We supply builders of private in-ground pools and have no ladder of our own to offer them. We want a removable three-step pool ladder with a handrail on each side.

1. Volume: 10,000 a year, all alike.
2. One size must suit pools 1.0 to 1.3 m deep, measured from deck to floor. Walls and floor carry a soft liner that can't be drilled and must not be cut or marked.
3. The deck is a concrete slab at least 100 mm thick, poured on site after our goods arrive. Edging stones take the first 100 mm behind the pool wall's face; keep clear of them.
4. It serves one bather at a time. A load of 1,500 N at the middle of any tread must leave no lasting bend. A 400 N pull toward the water at the top of one handrail must not loosen it.
5. Treads at least 60 mm deep, with 380 mm of clear standing width. No step between treads, or from the top tread to the deck, over 300 mm.
6. The gap between treads and pool wall must not exceed the 140 mm allowed by EN 13451-2.
7. Handholds must reach at least 500 mm above the deck.
8. One person takes it out each autumn and refits it in spring with common hand tools. Aim for 8 kg complete. Nothing left behind may stand more than 10 mm above the deck.
9. It spends the season in chlorinated water. Whatever stays in the deck also sees frost.
10. The ladder must connect to the electrician's 6 mm² copper bonding wire, which is laid before the pour.
11. Works cost: 110 euros at most.
12. We have presses, tube and sheet working, machining, welding, polishing and an assembly line. Regular suppliers cover castings, extrusions, plastic and rubber moulding, forgings, springs, coatings, turned parts and fasteners.

The designer's answer:

**Carrying a bather without using the liner**

The liner rules out fixing to the wall. Legs standing on the floor would need 300 mm of adjustment for the range of pools, and would put 750 N on each of two small patches of liner. So the ladder hangs from the deck. Each rail rises from the water, loops over and drops into an anchor in the slab. The ladder's lowest point is 909 mm below the deck, which leaves 91 mm in the shallowest pool.

The anchors must sit behind the edging stones, so I put their axes 185 mm behind the wall face. The treads hang 355 mm in front of the anchors, and 1,500 N on a tread gives each rail 750 N × 0.355 m = 266 N·m. An anchor alone would have to resist that over a few centimetres. I let the feet lean on the wall instead, on soft bumpers. With the anchor taken as a pin about 855 mm above the foot, the wall pushes back with 266 / 0.855 = 311 N per foot. Over the bumper's 40 mm flat that averages 0.25 MPa, but the open tube bears on the rubber with only its 196 mm² end, at 1.6 MPa. The bumper needs a stiff disc under the tube, which isn't in the model yet, to keep that ring off the liner.

This push bends the rail most where it starts to lean toward the deck, at about 310 N·m. A straight 43 × 1.2 mm tube has a section modulus of 1,602 mm³, so it would see 194 MPa. A 38 × 1.2 tube would see 251 MPa, over the 230 MPa I take as yield for soft 316. But the bends flatten under load and see more than a straight tube does: I estimate 260 MPa at their skin in 43 × 1.2. The rails are therefore 43 × 1.5, with 1,961 mm³, which brings this to 260 × 1,602 / 1,961 = 212 MPa. The thicker wall adds about 1.4 kg per ladder, when mass is already short.

All the steel is 316 and the fasteners are A4. Chlorinated water will stand inside the tubes and under the tread ends, where cheaper 304 pits sooner.

Each rail has four bends in one plane, all at 150 mm radius (3.5 diameters), so one die makes them over a mandrel and the left and right rails are the same piece. The foot turns 90° and ends in 14 mm of straight, as much as the bumper grips. With the bumper's 6 mm floor, that sets the wall 170 mm from the treads' centre. The loop tops out about 552 mm above the deck. Bending starts from the deck end, which leaves the short foot as the tail. If it comes out skew on the first rails, we cut the tube longer and trim it after bending.

**Treads held by one bolt at each end**

Round rungs of the same 43 mm tube can't give 60 mm of depth. I fold each tread from 2 mm sheet into a channel 78 mm deep and 22 mm high, open below so that it drains, with 12 mm lips turned in under the sides. At 1,500 N in the middle of a 481 mm span the moment is 180 N·m, and the lips see about 160 MPa. Without them the side walls' lower edges would see about 340 MPa. At 30,000 a year a progressive die suits this, and the inside radii are one sheet thickness.

Welding the treads to the rails would mean heat tint and repolishing in twelve awkward corners, counting front and back. I bolt them: one M8 × 65 button head at each end, through both tube walls and a tab folded down from the tread. A single bolt lets a tread turn, so a glass-filled nylon cap sits between tread and rail. Its hollow seat wraps the tube and keeps the tread level. Beside the tab the tread's sides run on 15 mm as horns, which rest in the cap. The tab is only 32 mm wide, between 12 mm reliefs, so it gives and leaves most of the load to the horns.

The bolt is tightened a quarter turn past snug. That is 1.25 / 4 = 0.31 mm, taken up mostly by the tube's wall, which acts as a spring and keeps the clamp when the nylon creeps. More would dent the tube.

**An anchor that leaves the deck nearly flat**

A flanged sleeve bolted to the deck would stand several centimetres high all winter. I cast a socket into the slab, its top about 6 mm proud. It is 76 mm high with a 3 mm base, so it ends 73 mm below the deck surface. Cast bronze would serve, but at 20,000 a year the cost target favours glass-filled nylon, which the concrete backs. Two ring ribs key it in.

A plain sliding fit would rattle: 0.5 mm of play over a 68 mm seat is about 4 mm at the loop. A set screw would dent a 1.5 mm wall. So a brass wedge, hollowed to wrap about 80° of the tube, pushes the rail against two straight lands 120° to either side. An M6 screw draws the wedge up a 7° slope. At 1.5 N·m the screw pulls 1.5 / (0.2 × 0.006) = 1.25 kN, and with friction of 0.2 the wedge presses with about 2.4 kN. The slope holds itself by friction.

To release it, the user slides the loose cover ring up round the bend, backs the screw out 13 turns and taps its head. The wedge drops 13 mm and moves back 1.6 mm. The socket's housing points toward the pool and to one side, because the rail bends toward the deck just above it; wrench and punch then stand upright on the screw.

Nylon insulates the rail from earth. The wedge can't be trusted as the connection, since it may work slack. A spring strip of hard 316 therefore lies in a groove between the lands, and the rail presses it back 1.4 mm. Its welded M4 stud passes through the socket wall and clamps the bonding wire, in a crimped ring lug, between two nuts.

The socket's floor is a separate base, welded on by ultrasound after the wedge and strip are in. It has a 10 mm drain for the site's tube down to gravel, so no water stays to freeze.

**Making and fitting it**

Caps, sockets and bases are injection moulded with even walls, and the caps and sockets have draft. The two lands stay straight, so that the rail seats over their whole height. Wedges are forged, then drilled and tapped. Bumpers and the sockets' winter plugs are compression moulded in EPDM. Cover rings are drawn from 0.8 mm sheet and the earth strips are blanked and bent. Bolts, screws, nuts, washers and weld studs are bought.

Assembly starts with the anchors: strip and stud, earth washer and nuts, wedge, its washer and screw, then the base. For the ladder, caps go on the treads, treads between the rails, then bolts, washers and lock nuts. The frame is squared and tightened, and the bumpers pushed on. On site the sockets are set plumb on a setting frame, drained, wired and cast in. The rings are laid on them, the ladder is lowered through, and the wedges are tightened, then tightened again once the ladder has been loaded.

**Against the brief**

The model that follows shows the ladder in use, without winter plugs or setting frame. It lacks the bumpers' discs, the deeper treads, the wedges' resistant brass, and the longer tab reliefs and caps asked for at the end, all of which hold up its release.

- Volume: every process above suits 10,000 ladders a year.
- Pool depth and liner: room met, 91 mm clear of the floor at 1.0 m. Only rubber touches the wall; whether black EPDM marks the liner over a season is to be tested. At 1.3 m the lowest tread is 642 mm above the floor, a high first step that the buyer must be asked about.
- Slab and edging: met; 73 mm deep, and the cover rings stay 135 mm behind the wall face.
- 1,500 N without lasting bend: missed, as the tab roots yield locally. The rail bends see an estimated 212 MPa. That is only 8% under the yield I take, so the load test must be done on these rails, and the bolts' quarter turn tried on them.
- 400 N pull: to be tested. The first heavy loads bed the tube in and relax the clamp, so the screws need tightening again after first use. The instructions have whoever fits the ladder step on each tread, pull hard on both handrails and tighten again, every year; the 400 N test must show that the clamp then lasts.
- Treads: met; 78 mm deep, 430 mm clear between caps, steps of 250 mm and 158 mm to the deck.
- Gap to the wall: 131 mm with sockets set plumb and at the right distance, but not yet met with all tolerances. A foot with 22 mm of straight would give 139 mm, and its 1 mm margin would leave almost nothing for site error; this one leaves 9 mm. Even so, 1° of lean moves the lowest tread, 640 mm below the anchor's pin, by 11 mm. Each builder therefore gets a setting frame, to use again: two stubs of rail tube on a bar, for the wedges to clamp, with stops for the wall face and a level. It must hold the sockets through the pour to 3 mm in distance and half a degree of plumb, which together take 3 + 5.6 = 8.6 mm. The 0.4 mm left is too little for errors in the rails' bends, so these must be worked out and the treads deepened toward the wall to suit.
- Handholds: met, about 552 mm.
- Removal: a 10 mm socket wrench, a hammer and a punch; one-person handling to be tested.
- Mass: missed, at about 11.4 kg. The rails take 7.3 kg and the treads about 3 kg. Thinner rails would bend. Can the buyer accept that?
- Left above the deck: about 8 mm, met if the setting frame also holds the sockets' height to 2 mm. The rings stand about 7 mm high, and their open holes could catch toes. The box therefore holds two rubber plugs, pushed through the rings into the sockets each autumn, with rims 1 mm thick.
- Water and frost: materials and drains chosen for it; the wedge's CW617N can lose its zinc, so it must change to a resistant brass such as CW602N. The brass wedge's life in chlorinated water is to be tested.
- Bonding: rails and treads have a metal path to the wire, but its resistance through the spring strip isn't shown and must be measured, new and after a season. The loose cover rings touch the rails only by chance; the electrician must say whether they need bonding.
- Cost: not costed; parts and labour must be added up against the 110 euros before release. Identical rails, folded treads and nylon anchors serve it.

The tab roots also limit life. Repeated heavy steps on a tread's front edge, off centre, will eventually crack them. A loose tread can throw a bather at home as in a public pool. The tabs need longer reliefs, with longer caps to cover them, until they neither yield at 1,500 N nor crack in a test of repeated off-centre steps.

design.py (build123d, millimetres) builds the pieces and their assembly, and ends with product, the parts list, where each made piece names the folder of its shop programs. Its other words: bodies: what moves as one, the first standing still; joins: how the copies of a body hold; joints: a tree, each at 0 in the pose drawn; after: joints that move first; holds_by: the pair that keeps a setting, or hand, or load; flexible: thin and springy; stops: copies that meet at the end of a range; order: each copy with the way it comes from, and how far; show: about six seconds of the product at work; stands: false if it is held, hung or bolted down; mounted: what a wall, door or bench holds; comes_out: pulls right out; bends: pressed aside as the other moves; carries: the load of its use; yearly: how many are made in a year; spec: the ratings, loads, sizes and flows of such a product.

FILE: design.py
"""Three-step stainless pool ladder with wedge anchors."""
from math import asin, cos, degrees, radians, sin, sqrt, tan

from build123d import *


# Rails: y runs from the uprights toward the deck
TUBE_D = 43
TUBE_WALL = 1.5
RAIL_X = 250
BEND_R = 150
FOOT_REACH = 170  # to the pool wall: EN 13451-2 allows a gap of 140 behind the treads, and 9 of it are left for site error
LOOP_Y, LOOP_Z = 350, 1290  # centre of the loop
LEAN, SWEEP = 34, 28  # slopes before and after the loop, from upright
ANCHOR_Y, ANCHOR_Z = 355, 915  # top of the socket
BOLT_HOLE = 8.5  # clears M8; tightened a quarter turn past snug, the tube's wall is the spring under the head

# Treads
TREAD_Z, TREAD_PITCH, TREAD_COUNT = 240, 250, 3
TREAD_W, TREAD_H = 78, 22
TREAD_T, TREAD_R = 2, 2  # sheet and inside bend radius
LIP_W = 12
TAB_W, RELIEF_W, RELIEF_L = 32, 12, 10  # folded down at each end for the bolt; it gives, so that the horns carry the bather
HORN_L = 15  # the sides run on past the tab, and rest in the cap beside the rail
BOLT_DROP = 1.5  # below the tread's middle: hole and washer clear the tab's bend
GRIP_L, GRIP_W, GRIP_H = 24, 3, 0.5  # a faint grip emboss, sizes
GRIP_GRID = (36, 18, 8, 3)  # pitches and counts

# End caps
CAP_L, CAP_W, CAP_H, CAP_R = 31, 86, 30, 6
CAP_SETBACK = 4  # outer face to the rail's axis; the seat wraps the rail and keeps the tread level
CAP_WALL, CAP_PLAY = 3.5, 0.7  # slips over the tread; the bolt clamps it
CAP_WINDOW, CAP_SILL = 36, 3  # lets a spanner reach the nut from below; the floor runs on under the tab
CAP_SEAT = 3  # between rail and tab
CAP_RIB, CAP_RIB_Y, CAP_FILLET = 2, 14, 1

# Bumpers
BUMPER_D, BUMPER_L, BUMPER_R, BUMPER_LIP = 50, 20, 5, 1
BUMPER_FLOOR, BUMPER_GRIP = 6, 2
FLUTE_R, FLUTE_L, FLUTE_COUNT = 0.8, 12, 12  # tapered ribs in its bore keep the grip when wet
DRAIN_D, DRAIN_DROP = 5, 17

# Cover rings
RING_D, RING_H, RING_R, RING_HOLE = 100, 7, 5, 45  # the hole passes the rail's bends
RING_T = 0.8

# Sockets, about the bore's axis, with their top at z = 0 and the wedge toward +y
SOCKET_D, SOCKET_H = 52, 76  # the top stands proud of the deck, inside the cover ring
SOCKET_TURN = 120  # cast in with the housing toward the pool and to the right: the rail bends away from wrench and punch
HOUSING_W, HOUSING_Y, HOUSING_L, HOUSING_R = 23, 44.5, 48, 8  # width at its back
SLOPE, SPREAD = 7, 15  # degrees: the back leans out downward, the sides open toward the bore
RIB_OUT, RIB_T, RIB_DEPTHS = 5.5, 3, (28, 52)
BASE_T = 3
BASE_DRAIN_D = 10  # takes the site's drain tube, which leads to the gravel under the slab
SPIGOT_H, SPIGOT_IN, SPIGOT_T = 3, 2.5, 3.5
SHEAR, SHEAR_H = 0.25, 1.5  # the spigot's root is so much too large, and melts in the ultrasonic weld
BORE_D, WAIST = 44, 30  # narrowest bore and its depth
MOUTH_D, MOUTH_H, MOUTH_ANGLE = 49, 6, 30  # leads the rail in
LAND_W, LAND_ANGLES = 8, (210, 330)  # two straight lands, 120 degrees from the wedge, seat the rail from top to bottom
POCKET_W, POCKET_Y, POCKET_L, POCKET_R = 17, 40.5, 44, 4
LEDGE_DEPTH, LEDGE_T, LEDGE_Y = 6, 4, 42.6
JOIST_T, JOIST_H, JOIST_X, JOIST_Y = 3.5, 9, 5.5, 24.6  # carry the ledge round the screw's slot
STUD_DEPTH, STUD_HOLE, PAD_D, PAD_T = 40, 5.7, 11, 3  # between the ribs, down in the slab
DRAFT = 0.6

# Wedges
WEDGE_H, WEDGE_DEPTH, WEDGE_FRONT, WEDGE_PLAY = 31, 29, 15.5, 0.6
WEDGE_DRAFT, WEDGE_R = 3, 1.5
LEAD_W, LEAD_H = 2, 3  # the rail pushes a slack wedge back
SCREW_Y, SCREW_HOLE, THREAD_L = 31.5, 6.6, 14  # M6, tightened to 1.5 N m
TAKE_UP = WEDGE_DEPTH - LEDGE_DEPTH - LEDGE_T - JOIST_H  # for tolerances and the tube's give
RELEASE = SOCKET_H - SPIGOT_H - WEDGE_DEPTH - WEDGE_H  # the screw is backed out so far, and a tap on its head frees the wedge

# Earth contacts
STRIP_L, STRIP_W, STRIP_T, STRIP_R, STRIP_PLAY = 42, 10, 0.8, 1.5, 0.4
LEAF_L, LEAF_R, LEAF_FREE = 27, 4, 3  # the strip's lower end is a leaf, bent 3 degrees further than it sits
GROOVE_H, GROOVE_ANGLE = 2, 270  # behind the clamped rail, between the lands: the leaf is never pressed flat

# Standard parts, by thread size
BOLT_L, SCREW_L, STUD_L = 65, 50, 12
BUTTON = (14, 4.4, 5)  # ISO 7380 M8: head, height, key
HEX_HEAD = (10, 4)  # ISO 4017 M6, threaded to the head: flats, height
STUD_FLANGE = (5.5, 1)  # ISO 13918 PT M4: across, high
NUT = {8: (13, 6.8), 4: (7, 3.2)}  # ISO 4032: flats, height
LOCK_COLLAR = (12.2, 2.4)  # ISO 7040 M8: across, high
WASHER = {8: (8.4, 16, 1.6), 6: (6.4, 18, 1.6), 4: (4.3, 9, 0.8)}  # ISO 7089; M6: ISO 7093

UP = (Align.CENTER, Align.CENTER, Align.MIN)
DOWN = (Align.CENTER, Align.CENTER, Align.MAX)
AHEAD = (Align.CENTER, Align.MIN)

TUBE_R = TUBE_D / 2
TREAD_L = 2 * (RAIL_X - TUBE_R - CAP_SEAT)
TREAD_LEVELS = [TREAD_Z + i * TREAD_PITCH for i in range(TREAD_COUNT)]
BOLT_LEVELS = [z - BOLT_DROP for z in TREAD_LEVELS]
FOOT_END = (FOOT_REACH - BUMPER_FLOOR, BUMPER_D / 2)
SHIFT = (BORE_D - TUBE_D) / 2  # the clamped rail stands so far off the bore's axis
RUN, TAPER = tan(radians(SLOPE)), tan(radians(DRAFT))
DOWNHILL = Vector(0, RUN, -1)  # along the slope, for each mm of depth
STRIP_DEPTH = WAIST + (STRIP_L + STRIP_PLAY) / 2  # of its middle
LEAF_ANGLE = degrees(asin((GROOVE_H - STRIP_T) / LEAF_L))  # with its tip on the rail
GROOVE_PLANE = Plane(Pos(0, -SHIFT) * Plane.YZ.rotated((0, 0, GROOVE_ANGLE)).location).offset(TUBE_R + GROOVE_H)  # the strip's bed, facing outward


def bent_path(start, heading, steps, radius):
    """A centre line of straights, each followed by a clockwise bend."""
    with BuildLine(mode=Mode.PRIVATE) as path:
        at, heading = Vector(start), Vector(heading)
        for feed, bend in steps:
            at = Line(at, at + heading * feed) @ 1
            if bend:
                at = JernArc(at, heading, radius, -bend) @ 1
                heading = heading.rotate(Axis.Z, -bend)
    return path.wire()


def rail_steps():
    """Straights and bends from the foot to the deck end."""
    lean, back = radians(LEAN), radians(SWEEP)
    rising = (LOOP_Y - BEND_R) / sin(lean)
    falling = (LOOP_Y - ANCHOR_Y + BEND_R * (2 * cos(back) - 1)) / sin(back)
    upright = LOOP_Z - rising * cos(lean) - FOOT_END[1] - BEND_R
    drop = LOOP_Z - 2 * BEND_R * sin(back) - falling * cos(back) - (ANCHOR_Z - SOCKET_H + SPIGOT_H)
    return [(FOOT_END[0] - BEND_R, 90), (upright, LEAN), (rising, 180 - LEAN + SWEEP), (falling, -SWEEP), (drop, 0)]


def make_rail():
    with BuildPart() as rail:
        with BuildSketch(Plane((0, *FOOT_END), z_dir=(0, -1, 0))):
            Circle(TUBE_R)
            Circle(TUBE_R - TUBE_WALL, mode=Mode.SUBTRACT)
        sweep(path=Plane.YZ * bent_path(FOOT_END, (-1, 0), rail_steps(), BEND_R))
        with BuildSketch(Plane.YZ):
            with Locations([(0, z) for z in BOLT_LEVELS]):
                Circle(BOLT_HOLE / 2)
        extrude(amount=TUBE_D, both=True, mode=Mode.SUBTRACT)
    return rail.part


def make_tread():
    """A lipped channel, open below, with a tab folded down between two horns at each end."""
    top, outer, length = TREAD_H / 2, TREAD_R + TREAD_T, TREAD_L + 2 * HORN_L
    with BuildPart() as tread:
        with BuildSketch(Plane.YZ):
            RectangleRounded(TREAD_W, TREAD_H, outer)
            RectangleRounded(TREAD_W - 2 * TREAD_T, TREAD_H - 2 * TREAD_T, TREAD_R, mode=Mode.SUBTRACT)
            with Locations((0, -top)):
                Rectangle(TREAD_W - 2 * LIP_W, TREAD_H, mode=Mode.SUBTRACT)
        extrude(amount=length / 2, both=True)
        # tabs and their reliefs, inside the caps
        with BuildSketch():
            with GridLocations(length, TAB_W + RELIEF_W, 2, 2):
                SlotOverall(2 * (HORN_L + RELIEF_L), RELIEF_W)
            with GridLocations(length, 0, 2, 1):
                Rectangle(2 * (HORN_L + outer), TAB_W)
        extrude(amount=top, mode=Mode.SUBTRACT)
        with BuildSketch(Plane.XZ):
            with Locations((0, -top)):
                RectangleRounded(TREAD_L, 2 * TREAD_H, outer)
                RectangleRounded(TREAD_L - 2 * TREAD_T, 2 * (TREAD_H - TREAD_T), TREAD_R, mode=Mode.SUBTRACT)
            Rectangle(TREAD_L, TREAD_H, mode=Mode.INTERSECT)
        extrude(amount=TAB_W / 2, both=True)
        with Locations(Plane.YZ * Pos(0, -BOLT_DROP)):
            Cylinder(BOLT_HOLE / 2, 2 * TREAD_L, mode=Mode.SUBTRACT)
        # embossed grip
        for level, mode in ((top, Mode.ADD), (top - TREAD_T, Mode.SUBTRACT)):
            with BuildSketch(Plane.XY.offset(level)):
                with GridLocations(*GRIP_GRID):
                    SlotOverall(GRIP_L + 2 * GRIP_H, GRIP_W + 2 * GRIP_H)
            extrude(amount=GRIP_H, taper=45, mode=mode)
    return tread.part


def cap_window():
    with BuildPart(mode=Mode.PRIVATE) as window:
        with BuildSketch():
            with Locations((-CAP_SETBACK - CAP_L, 0)):
                RectangleRounded(2 * (CAP_SETBACK + CAP_L - TUBE_R - CAP_SEAT - CAP_SILL), CAP_WINDOW, CAP_WALL)
        extrude(amount=-CAP_H)
    return window.part


def make_end_cap():
    """The right-hand cap, about the rail's axis; turned half round it is the left-hand one."""
    mouth = Plane.YZ.offset(-CAP_SETBACK - CAP_L)
    stop = Plane.YZ.offset(-TUBE_R - CAP_SEAT)
    behind = TUBE_R + CAP_SEAT - CAP_SETBACK - CAP_WALL
    with BuildPart() as cap:
        with BuildSketch(mouth):
            RectangleRounded(CAP_W, CAP_H, CAP_R)
        extrude(amount=CAP_L, taper=DRAFT)
        fillet(cap.faces().sort_by(Axis.X)[-1].edges(), CAP_WALL)
        with BuildSketch(mouth):
            with Locations((0, CAP_PLAY / 2 - (CAP_L - CAP_WALL - behind + HORN_L) * TAPER)):  # the play is above: the floor carries the horns
                RectangleRounded(TREAD_W + CAP_PLAY, TREAD_H + CAP_PLAY, TREAD_R + TREAD_T)
        extrude(amount=CAP_L - CAP_WALL, taper=DRAFT, mode=Mode.SUBTRACT)
        fillet(cap.faces().filter_by(Axis.X).sort_by(Axis.X)[-2].edges(), CAP_FILLET)
        # the seat's back and the ribs stop the tread's tab
        with BuildSketch():
            Circle(TUBE_R + CAP_WALL)
            with Locations((-TUBE_R - CAP_SEAT, 0)):
                Rectangle(behind, CAP_W, align=(Align.MIN, Align.CENTER), mode=Mode.INTERSECT)
        extrude(amount=(CAP_H - CAP_WALL) / 2, both=True)
        fillet(cap.edges(Select.NEW).filter_by(GeomType.ELLIPSE), CAP_FILLET)
        with BuildSketch(stop):
            with Locations((-CAP_RIB_Y, 0), (CAP_RIB_Y, 0)):
                Rectangle(CAP_RIB, CAP_H - CAP_WALL)
        extrude(amount=behind, taper=-DRAFT)
        Cylinder(TUBE_R, CAP_H, mode=Mode.SUBTRACT)
        add(cap_window(), mode=Mode.SUBTRACT)
        with BuildSketch(mouth):
            with Locations((0, -BOLT_DROP)):
                Circle(BOLT_HOLE / 2)
        extrude(amount=CAP_L, mode=Mode.SUBTRACT)
    return cap.part


def make_bumper():
    """A rubber cup that is stretched over the foot; it meets the wall at z = 0."""
    with BuildPart() as bumper:
        Cylinder(BUMPER_D / 2, BUMPER_L, align=UP)
        fillet(bumper.edges().sort_by(Axis.Z)[0], BUMPER_R)
        with Locations((0, 0, BUMPER_FLOOR)):
            Cylinder((TUBE_D - BUMPER_GRIP) / 2, BUMPER_L, align=UP, mode=Mode.SUBTRACT)
        fillet(bumper.edges().group_by(Axis.Z)[-1], BUMPER_LIP)
        with Locations((0, 0, BUMPER_FLOOR)), PolarLocations((TUBE_D - BUMPER_GRIP) / 2, FLUTE_COUNT, start_angle=15):
            Cone(FLUTE_R, FLUTE_R / 2, FLUTE_L, align=UP)
        with Locations((0, -DRAIN_DROP)):
            Cylinder(DRAIN_D / 2, BUMPER_FLOOR, align=UP, mode=Mode.SUBTRACT)
    return bumper.part


def make_cover_ring():
    """A shallow dish; its underside lies on the socket at z = 0."""
    with BuildPart() as ring:
        with Locations((0, 0, RING_T)):
            Cylinder(RING_D / 2, RING_H, align=DOWN)
        fillet(ring.edges().sort_by(Axis.Z)[-1], RING_R)
        offset(amount=-RING_T, openings=ring.faces().sort_by(Axis.Z)[0])
        Hole(RING_HOLE / 2)
    return ring.part


def flared(width, back, length, radius, crown=0):
    """The plan of housing, pocket or wedge: so wide at its back, and wider toward the bore."""
    front = width / 2 + length * tan(radians(SPREAD))
    with BuildSketch(mode=Mode.PRIVATE) as plan:
        with BuildLine():
            apex = [(0, back + crown)] if crown else []
            Polyline((-front, back - length), (front, back - length), (width / 2, back), *apex, (-width / 2, back), close=True)
        make_face()
        fillet(plan.vertices().group_by(Axis.Y)[1], radius)
    return plan.face()


def housing_plan(depth, out=0):
    """Widened by out; the back is crowned for draft."""
    width, crown = HOUSING_W + 2 * out * tan(radians(45 - SPREAD / 2)), HOUSING_W * TAPER
    return flared(width, HOUSING_Y + depth * RUN + out - crown, HOUSING_L + out, HOUSING_R + out, crown)


def socket_outline(depth, out):
    with BuildSketch(mode=Mode.PRIVATE) as outline:
        add(housing_plan(depth, out))
        Circle(SOCKET_D / 2 + out)
    return outline.face().moved(Pos(0, 0, -depth))


def socket_hollows():
    """What the cores leave: mouth, bore and screw recess from above; bore, groove and wedge pocket from below."""
    ceiling = LEDGE_DEPTH + LEDGE_T
    with BuildPart(mode=Mode.PRIVATE) as lands:
        with BuildSketch():
            with Locations((0, -SHIFT)):
                for angle in LAND_ANGLES:
                    Rectangle(LAND_W, SOCKET_D / 2, rotation=angle - 90, align=AHEAD)
                Circle(TUBE_R, mode=Mode.SUBTRACT)
        extrude(amount=-SOCKET_H)
    with BuildPart(mode=Mode.PRIVATE) as upper:
        with BuildSketch(Plane.XY.offset(-WAIST)):
            Circle(BORE_D / 2)
        extrude(amount=WAIST, taper=-DRAFT)
        add(lands.part, mode=Mode.SUBTRACT)
        Cone(MOUTH_D / 2 - MOUTH_H * tan(radians(MOUTH_ANGLE)), MOUTH_D / 2, MOUTH_H, align=DOWN)
        with BuildSketch(Plane.XY.offset(-LEDGE_DEPTH)):
            add(flared(POCKET_W, LEDGE_Y, POCKET_L, WASHER[6][1] / 2))
        extrude(amount=LEDGE_DEPTH, taper=-DRAFT)
        with BuildSketch(Plane.XY.offset(-ceiling)):
            with Locations((0, SCREW_Y + (RELEASE - TAKE_UP) * RUN / 2)):
                SlotCenterToCenter((RELEASE + TAKE_UP) * RUN, SCREW_HOLE, rotation=90)
        extrude(amount=LEDGE_T, taper=-DRAFT)
    with BuildPart(mode=Mode.PRIVATE) as lower:
        with BuildSketch(Plane.XY.offset(-ceiling)):
            add(flared(POCKET_W, POCKET_Y + ceiling * RUN, POCKET_L, POCKET_R))
        extrude(amount=(SOCKET_H - ceiling) * DOWNHILL.length, dir=DOWNHILL)
        with BuildSketch(Plane.XY.offset(-ceiling)):
            with Locations((0, JOIST_Y)):
                Rectangle(SOCKET_D, JOIST_T)
                with GridLocations(2 * JOIST_X, 0, 2, 1):
                    Rectangle(JOIST_T, SOCKET_D / 2, align=AHEAD)
        extrude(amount=-JOIST_H, taper=DRAFT, mode=Mode.SUBTRACT)
        with BuildSketch(Plane.XY.offset(-WAIST)):
            Circle(BORE_D / 2)
        extrude(amount=WAIST - SOCKET_H, taper=-DRAFT)
        add(lands.part, mode=Mode.SUBTRACT)
        with BuildSketch(GROOVE_PLANE):  # for the earth contact
            with Locations((0, -SOCKET_H)):
                Rectangle(STRIP_W + STRIP_PLAY, SOCKET_H - WAIST, align=AHEAD)
        extrude(amount=-PAD_T)
        extrude(socket_outline(SOCKET_H, -SPIGOT_IN), SPIGOT_H, dir=(0, 0, 1))
    return upper.part, lower.part


def socket_moulding():
    with BuildPart(mode=Mode.PRIVATE) as socket:
        Cylinder(SOCKET_D / 2, SOCKET_H, align=DOWN)
        extrude(housing_plan(0), SOCKET_H * DOWNHILL.length, dir=DOWNHILL)
        # ribs key it into the concrete; they thin away from the mould's split
        for depth in RIB_DEPTHS:
            with BuildPart():
                extrude(socket_outline(depth, RIB_OUT), RIB_T / 2, both=True)
                with BuildSketch(Plane.XZ):
                    with Locations((0, -depth)):
                        Polygon((0, RIB_T / 2), (-RIB_T / 2 / TAPER, 0), (0, -RIB_T / 2), (RIB_T / 2 / TAPER, 0), align=None)
                extrude(amount=2 * HOUSING_Y, both=True, mode=Mode.INTERSECT)
        # pad for the earth stud
        with Locations(GROOVE_PLANE * Pos(0, -STUD_DEPTH)):
            Cone(PAD_D / 2 + PAD_T, PAD_D / 2, PAD_T, align=UP)
        add(socket_hollows(), mode=Mode.SUBTRACT)
    return socket.part


def make_socket():
    with BuildPart() as socket:
        add(socket_moulding())
        with Locations(GROOVE_PLANE * Pos(0, -STUD_DEPTH)):
            Cylinder(STUD_HOLE / 2, 3 * PAD_T, mode=Mode.SUBTRACT)
    return socket.part


def make_socket_base():
    """The socket's floor, with its drain; the rail, and the freed wedge, stand on its spigot."""
    with BuildPart() as base:
        extrude(socket_outline(SOCKET_H, -SPIGOT_IN), SPIGOT_H, dir=(0, 0, 1))
        extrude(socket_outline(SOCKET_H, SHEAR - SPIGOT_IN), SHEAR_H, dir=(0, 0, 1))
        extrude(socket_outline(SOCKET_H, -SPIGOT_IN - SPIGOT_T), SPIGOT_H, dir=(0, 0, 1), mode=Mode.SUBTRACT)
        extrude(socket_outline(SOCKET_H, RIB_OUT), BASE_T, dir=(0, 0, -1))
        Hole(BASE_DRAIN_D / 2)
    return base.part


def rail_room():
    """The rail's side of the wedge, with a lead-in at the top."""
    with BuildPart(mode=Mode.PRIVATE) as room:
        with Locations((0, -SHIFT, -WEDGE_DEPTH)):
            Cylinder(TUBE_R, 2 * SOCKET_H)
            Cone(TUBE_R - LEAD_W, TUBE_R + LEAD_W, 2 * LEAD_H, align=DOWN)
            Cylinder(TUBE_R + LEAD_W, SOCKET_H, align=UP)
    return room.part


def wedge_forging():
    """Sloped behind like its pocket; the hollow front wraps 80 degrees of the rail, so that it doesn't dent it."""
    with BuildPart(mode=Mode.PRIVATE) as wedge:
        extrude(flared(POCKET_W - WEDGE_PLAY, POCKET_Y, POCKET_L, POCKET_R), SOCKET_H, dir=DOWNHILL)
        with BuildSketch(Plane.XZ.offset(-WEDGE_FRONT)):
            with Locations((0, -WEDGE_DEPTH - WEDGE_H / 2)):
                Rectangle(SOCKET_D, WEDGE_H)
        extrude(amount=-POCKET_Y, taper=WEDGE_DRAFT, mode=Mode.INTERSECT)
        top_and_bottom = wedge.faces().sort_by(Axis.Z)
        fillet([edge for face in (top_and_bottom[0], top_and_bottom[-1]) for edge in face.edges().sort_by(Axis.Y)[1:]], WEDGE_R)
        add(rail_room(), mode=Mode.SUBTRACT)
    return wedge.part


def make_wedge():
    with BuildPart() as wedge:
        add(wedge_forging())
        with Locations((0, SCREW_Y, -WEDGE_DEPTH - THREAD_L)):
            Cylinder(6 / 2, WEDGE_H, mode=Mode.SUBTRACT)
            Cylinder(SCREW_HOLE / 2, WEDGE_H, align=DOWN, mode=Mode.SUBTRACT)
    return wedge.part


def make_earth_contact():
    """A leaf spring, as the rail presses it back; the stud is welded behind its root, at z = 0."""
    top, steps = (STRIP_L / 2, -STRIP_T / 2), [(STRIP_L - LEAF_L, -LEAF_ANGLE), (LEAF_L, 0)]
    with BuildPart() as strip:
        with BuildSketch(Plane((0, *top), x_dir=(1, 0, 0), z_dir=(0, -1, 0))):
            Rectangle(STRIP_W, STRIP_T)
        sweep(path=Plane.YZ * bent_path(top, (-1, 0), steps, LEAF_R + STRIP_T / 2))
        ends = strip.faces().sort_by(Axis.Y)
        fillet([edge for face in (ends[0], ends[-1]) for edge in face.edges().sort_by(SortBy.LENGTH)[:2]], STRIP_R)
    return strip.part


def make_earth_stud():
    with BuildPart() as stud:
        Cylinder(STUD_FLANGE[0] / 2, STUD_FLANGE[1], align=UP)
        Cylinder(4 / 2, STUD_L, align=UP)
    return stud.part


def make_tread_bolt():
    head, height, key = BUTTON
    with BuildPart() as bolt:
        with BuildSketch(Plane.XZ):
            with BuildLine():
                crown, rim = (key * 0.6, height), (head / 2, height * 0.15)
                Polyline(crown, (0, height), (0, -BOLT_L), (8 / 2, -BOLT_L), (8 / 2, 0), (head / 2, 0), rim)
                RadiusArc(rim, crown, -head / 2)
            make_face()
        revolve()
        with BuildSketch(Plane.XY.offset(height)):
            RegularPolygon(key / 2, 6, major_radius=False)
        extrude(amount=-height * 0.6, mode=Mode.SUBTRACT)
    return bolt.part

def make_wedge_screw():
    flats, height = HEX_HEAD
    with BuildPart() as screw:
        with BuildSketch():
            RegularPolygon(flats / 2, 6, major_radius=False)
        extrude(amount=height)
        Cylinder(6 / 2, SCREW_L, align=DOWN)
    return screw.part


def make_nut(d):
    flats, height = NUT[d]
    with BuildPart() as nut:
        with BuildSketch():
            RegularPolygon(flats / 2, 6, major_radius=False)
            Circle(d / 2, mode=Mode.SUBTRACT)
        extrude(amount=height)
    return nut.part


def make_lock_nut():
    with BuildPart() as nut:
        add(make_nut(8))
        with Locations((0, 0, NUT[8][1])):
            Cylinder(LOCK_COLLAR[0] / 2, LOCK_COLLAR[1], align=UP)
        Hole(8 / 2)
    return nut.part


def make_washer(d):
    bore, outside, thickness = WASHER[d]
    with BuildPart() as washer:
        Cylinder(outside / 2, thickness, align=UP)
        Hole(bore / 2)
    return washer.part


def anchor_place(x):
    return Pos(x, ANCHOR_Y, ANCHOR_Z) * Rot(0, 0, -SOCKET_TURN) * Pos(0, SHIFT)

if __name__ == "__main__":
    rail, tread, cap, bumper, ring = make_rail(), make_tread(), make_end_cap(), make_bumper(), make_cover_ring()
    socket, base, wedge, contact = make_socket(), make_socket_base(), make_wedge(), make_earth_contact()
    bolt, screw, stud = make_tread_bolt(), make_wedge_screw(), make_earth_stud()
    lock_nut, nut, washers = make_lock_nut(), make_nut(4), {d: make_washer(d) for d in WASHER}

    sides = (-RAIL_X, RAIL_X)
    ends = [Pos(x, 0, z) * Rot(0, 0, turn) for z in TREAD_LEVELS for x, turn in zip(sides, (180, 0))]
    bolts = [end * Pos(0, 0, -BOLT_DROP) for end in ends]
    inside = [place * Rot(0, -90, 0) * Pos(0, 0, TUBE_R + CAP_SEAT + TREAD_T) for place in bolts]
    anchors = [anchor_place(x) for x in sides]
    ledges = [anchor * Pos(0, SCREW_Y, -LEDGE_DEPTH) for anchor in anchors]
    grooves = [anchor * GROOVE_PLANE.location for anchor in anchors]
    pads = [groove * Pos(0, -STUD_DEPTH, PAD_T) for groove in grooves]

    assembly = Compound(children=[
        Pos(-RAIL_X, 0, 0) * rail,  # Left rail-1
        Pos(RAIL_X, 0, 0) * rail,  # Right rail-1
        *[Pos(0, 0, z) * tread for z in TREAD_LEVELS],  # Tread
        *[end * cap for end in ends],  # End cap
        *[place * Pos(TUBE_R, 0, 0) * Rot(0, 90, 0) * bolt for place in bolts],  # Tread bolt
        *[place * washers[8] for place in inside],  # Tread washer
        *[place * Pos(0, 0, WASHER[8][2]) * lock_nut for place in inside],  # Tread nut
        *[Pos(x, FOOT_REACH, FOOT_END[1]) * Rot(90, 0, 0) * bumper for x in sides],  # Bumper
        *[Pos(x, ANCHOR_Y, ANCHOR_Z) * ring for x in sides],  # Cover ring
        *[anchor * socket for anchor in anchors],  # Socket
        *[anchor * base for anchor in anchors],  # Socket base
        *[anchor * wedge for anchor in anchors],  # Wedge
        *[ledge * washers[6] for ledge in ledges],  # Wedge washer
        *[ledge * Pos(0, 0, WASHER[6][2]) * screw for ledge in ledges],  # Wedge screw
        *[groove * Pos(0, -STRIP_DEPTH) * contact for groove in grooves],  # Earth contact
        *[groove * Pos(0, -STUD_DEPTH) * stud for groove in grooves],  # Earth stud
        *[pad * washers[4] for pad in pads],  # Earth washer
        *[pad * Pos(0, 0, WASHER[4][2] + k * NUT[4][1]) * nut for k in (0, 1) for pad in pads],  # Earth nut
    ])


def copies(name, *numbers):
    return [f"{name}-{n}" for n in numbers]


# 316 with A4 fasteners: chlorinated water stands in the tubes and under the caps
STAINLESS = {"material": "stainless steel 316", "finish": "polished stainless steel"}
A4 = {"material": "stainless steel 316", "finish": "stainless steel"}
SIDES = {1: ("left", -1), 2: ("right", 1)}
RAILS = {1: "Left rail-1", 2: "Right rail-1"}
LEFT, RIGHT = range(1, 2 * TREAD_COUNT, 2), range(2, 2 * TREAD_COUNT + 1, 2)
TREADS = copies("Tread", *range(1, TREAD_COUNT + 1))
# held level, a ring meets the rail's bend here; for wrench and punch it is slid on round the bend and up the slope
RING_LIFT = rail_steps()[-1][0] - SOCKET_H + SPIGOT_H - RING_T + sqrt((BEND_R - TUBE_R) * (RING_HOLE - TUBE_D))
TURNS, DROP = 360 * RELEASE, RELEASE * DOWNHILL.length
WEDGE_WAY, STUD_WAY = (way.normalized().rotate(Axis.Z, -SOCKET_TURN) for way in (DOWNHILL, GROOVE_PLANE.z_dir))


def both(joint, value):
    return {f"{side} {joint}": value for side, _ in SIDES.values()}


def anchor_joints(n, side, sign):
    axis = (anchor_place(sign * RAIL_X) * Pos(0, SCREW_Y, -WEDGE_DEPTH)).position
    return [
        {"name": f"{side} ring", "type": "slide", "on": "ladder", "moves": f"{side} ring", "at": [sign * RAIL_X, ANCHOR_Y, ANCHOR_Z],
         "axis": [0, 0, 1], "range": [0, RING_LIFT], "holds_by": "hand"},
        # the wedge has its take-up above its drawn place; the range is its release
        {"name": f"{side} wedge", "type": "slide", "on": "anchors", "moves": f"{side} wedge", "at": axis, "axis": WEDGE_WAY,
         "range": [0, DROP], "after": {f"{side} ring": RING_LIFT, f"{side} screw": TURNS}, "holds_by": [f"Wedge-{n}", f"Socket-{n}"]},
        # the screw leaves the wedge after 24 turns; the range is the 13 that release it
        {"name": f"{side} screw", "type": "screw", "on": f"{side} wedge", "moves": f"{side} screw", "at": axis, "axis": [0, 0, 1],
         "pitch": 1, "range": [0, TURNS], "after": {f"{side} ring": RING_LIFT}},
    ]


def anchor_steps(n):
    return [
        {"put": [f"Socket-{n}"], "from": [0, 0, 1], "travel": SOCKET_H},
        {"group": f"earth {n}", "steps": [{"put": [f"Earth contact-{n}"]}, {"put": [f"Earth stud-{n}"], "from": STUD_WAY, "travel": 10}]},
        {"put": [f"@earth {n}"], "path": [STUD_WAY * -20, [0, 0, -50]]},
        {"put": [f"Earth washer-{n}"], "from": STUD_WAY, "travel": 20},
        {"put": [f"Earth nut-{n}"], "from": STUD_WAY, "travel": 20},
        {"put": [f"Earth nut-{n + 2}"], "from": STUD_WAY, "travel": 20},
        {"put": [f"Wedge-{n}"], "from": WEDGE_WAY, "travel": 60},
        {"put": [f"Wedge washer-{n}"], "from": [0, 0, 1], "travel": 15},
        {"put": [f"Wedge screw-{n}"], "from": [0, 0, 1], "travel": 65},
        {"put": [f"Socket base-{n}"], "from": [0, 0, -1], "travel": 10},
    ]


def side_steps(n, sign, ends):
    return [
        {"put": copies("End cap", *ends), "from": [sign, 0, 0], "travel": CAP_L},
        {"put": [RAILS[n]], "from": [sign, 0, 0], "travel": 30},
        {"put": copies("Tread bolt", *ends), "from": [sign, 0, 0], "travel": 75},
        {"put": copies("Tread washer", *ends), "path": [[-sign * 20, 0, 0], [0, 0, -30]]},
        {"put": copies("Tread nut", *ends), "path": [[-sign * 20, 0, 0], [0, 0, -30]]},
    ]


product = {
    "name": "Three-step pool ladder",
    "yearly": 10000,
    "pieces": {
        "Left rail": {"folder": "rail", **STAINLESS},
        "Right rail": {"folder": "rail", **STAINLESS},
        "Tread": {"folder": "tread", **STAINLESS},
        "Cover ring": {"folder": "cover_ring", **STAINLESS},
        "End cap": {"folder": "end_cap", "material": "PA6-GF30", "finish": "black plastic"},
        "Bumper": {"folder": "bumper", "material": "rubber EPDM", "finish": "black rubber"},
        "Socket": {"folder": "socket", "material": "PA6-GF30", "finish": "black plastic"},
        "Socket base": {"folder": "socket_base", "material": "PA6-GF30", "finish": "black plastic"},
        "Wedge": {"folder": "wedge", "material": "brass CW617N", "finish": "brass"},
        "Earth contact": {"folder": "earth_contact", **A4, "flexible": True},  # spring-temper strip, 1.4401 +C1100
        "Tread bolt": {"bought": f"ISO7380 M8x{BOLT_L}", **A4},
        "Tread washer": {"bought": "ISO7089 M8", **A4},
        "Tread nut": {"bought": "ISO7040 M8", **A4},
        "Wedge screw": {"bought": f"ISO4017 M6x{SCREW_L}", **A4},
        "Wedge washer": {"bought": "large washer ISO7093 M6, 18 x 1.6, A4", **A4},
        "Earth stud": {"bought": f"weld stud M4 x {STUD_L}, ISO 13918 PT, A4", **A4,
                       "threads": [{"male": True, "d": 4, "pitch": 0.7, "from": [0, 0, 2], "to": [0, 0, STUD_L]}]},
        "Earth washer": {"bought": "ISO7089 M4", **A4},
        "Earth nut": {"bought": "ISO4032 M4", **A4},  # the site's bonding wire goes between the two
    },
    "bodies": {
        "anchors": copies("Socket", 1, 2),
        "ladder": list(RAILS.values()) + copies("Bumper", 1, 2) + TREADS
        + [c for name in ("End cap", "Tread bolt", "Tread washer", "Tread nut") for c in copies(name, *LEFT, *RIGHT)],
        **{f"{side} ring": [f"Cover ring-{n}"] for n, (side, _) in SIDES.items()},
        **{f"{side} wedge": [f"Wedge-{n}"] for n, (side, _) in SIDES.items()},
        **{f"{side} screw": [f"Wedge screw-{n}", f"Wedge washer-{n}"] for n, (side, _) in SIDES.items()},
    },
    "joins": [
        *[[f"Earth stud-{n}", f"Earth contact-{n}", "weld"] for n in SIDES],  # capacitor discharge
        *[[f"Socket base-{n}", f"Socket-{n}", "weld"] for n in SIDES],  # ultrasonic
        *[[f"Bumper-{n}", RAILS[n], "press"] for n in SIDES],
    ],
    "joints": [
        {"name": "lift", "type": "slide", "on": "anchors", "moves": "ladder", "at": [0, ANCHOR_Y, ANCHOR_Z], "axis": [0, 0, 1],
         "range": [0, ANCHOR_Z], "comes_out": True, "holds_by": ["Wedge-1", RAILS[1]],
         "after": {**both("ring", RING_LIFT), **both("screw", TURNS), **both("wedge", DROP)}},
        *[joint for n, (side, sign) in SIDES.items() for joint in anchor_joints(n, side, sign)],
    ],
    "stops": [
        *[{"joint": f"{side} ring", "at": RING_LIFT, "between": [f"Cover ring-{n}", RAILS[n]]} for n, (side, _) in SIDES.items()],
        *[{"joint": f"{side} wedge", "at": DROP, "between": [f"Wedge-{n}", f"Socket base-{n}"]} for n, (side, _) in SIDES.items()],
    ],
    "bends": [[f"Earth contact-{n}", RAILS[n]] for n in SIDES],
    "order": [
        *anchor_steps(1),
        *anchor_steps(2),
        {"group": "ladder", "steps": [
            {"put": TREADS},
            *side_steps(1, -1, LEFT),
            *side_steps(2, 1, RIGHT),
            {"put": copies("Bumper", 1, 2), "from": [0, 1, 0], "travel": 25},
        ]},
        # the rings are laid on the sockets, and the rails go down through them
        {"put": copies("Cover ring", 1, 2), "from": [0, 0, 1], "travel": 20},
        # the wedges hang slack while the ladder goes in, and are drawn up afterwards
        {"put": ["@ladder"], "from": [0, 0, 1], "travel": 100},
    ],
    "show": [
        {"move": both("ring", RING_LIFT), "seconds": 0.6},
        {"move": both("screw", TURNS), "seconds": 1},
        {"move": both("wedge", DROP), "seconds": 0.4},
        {"move": {"lift": 200}, "seconds": 1.2},
        {"move": {"lift": 0}, "seconds": 1.2},
        {"move": both("wedge", 0), "seconds": 0.4},
        {"move": both("screw", 0), "seconds": 0.8},
        {"move": both("ring", 0), "seconds": 0.5},
    ],
    "carries": [{"on": ["Tread-2"], "newtons": 1500}],
    "stands": False,
    # the sockets are cast into the deck and carry all the weight; the pool wall only pushes on the bumpers
    "mounted": copies("Socket", 1, 2) + copies("Socket base", 1, 2),
    "spec": {"size": [605, 565, 1460], "grams": 11400, "loads": [
        {"on": RAILS[2], "newtons": 400, "way": [0, -1, 0], "at": [RAIL_X, LOOP_Y, LOOP_Z + BEND_R]},  # a bather's pull
        {"joint": "left screw", "newton_metres": 4},  # a firm hand on the wrench: 3.3 kN in the screw, after friction
    ]},
}
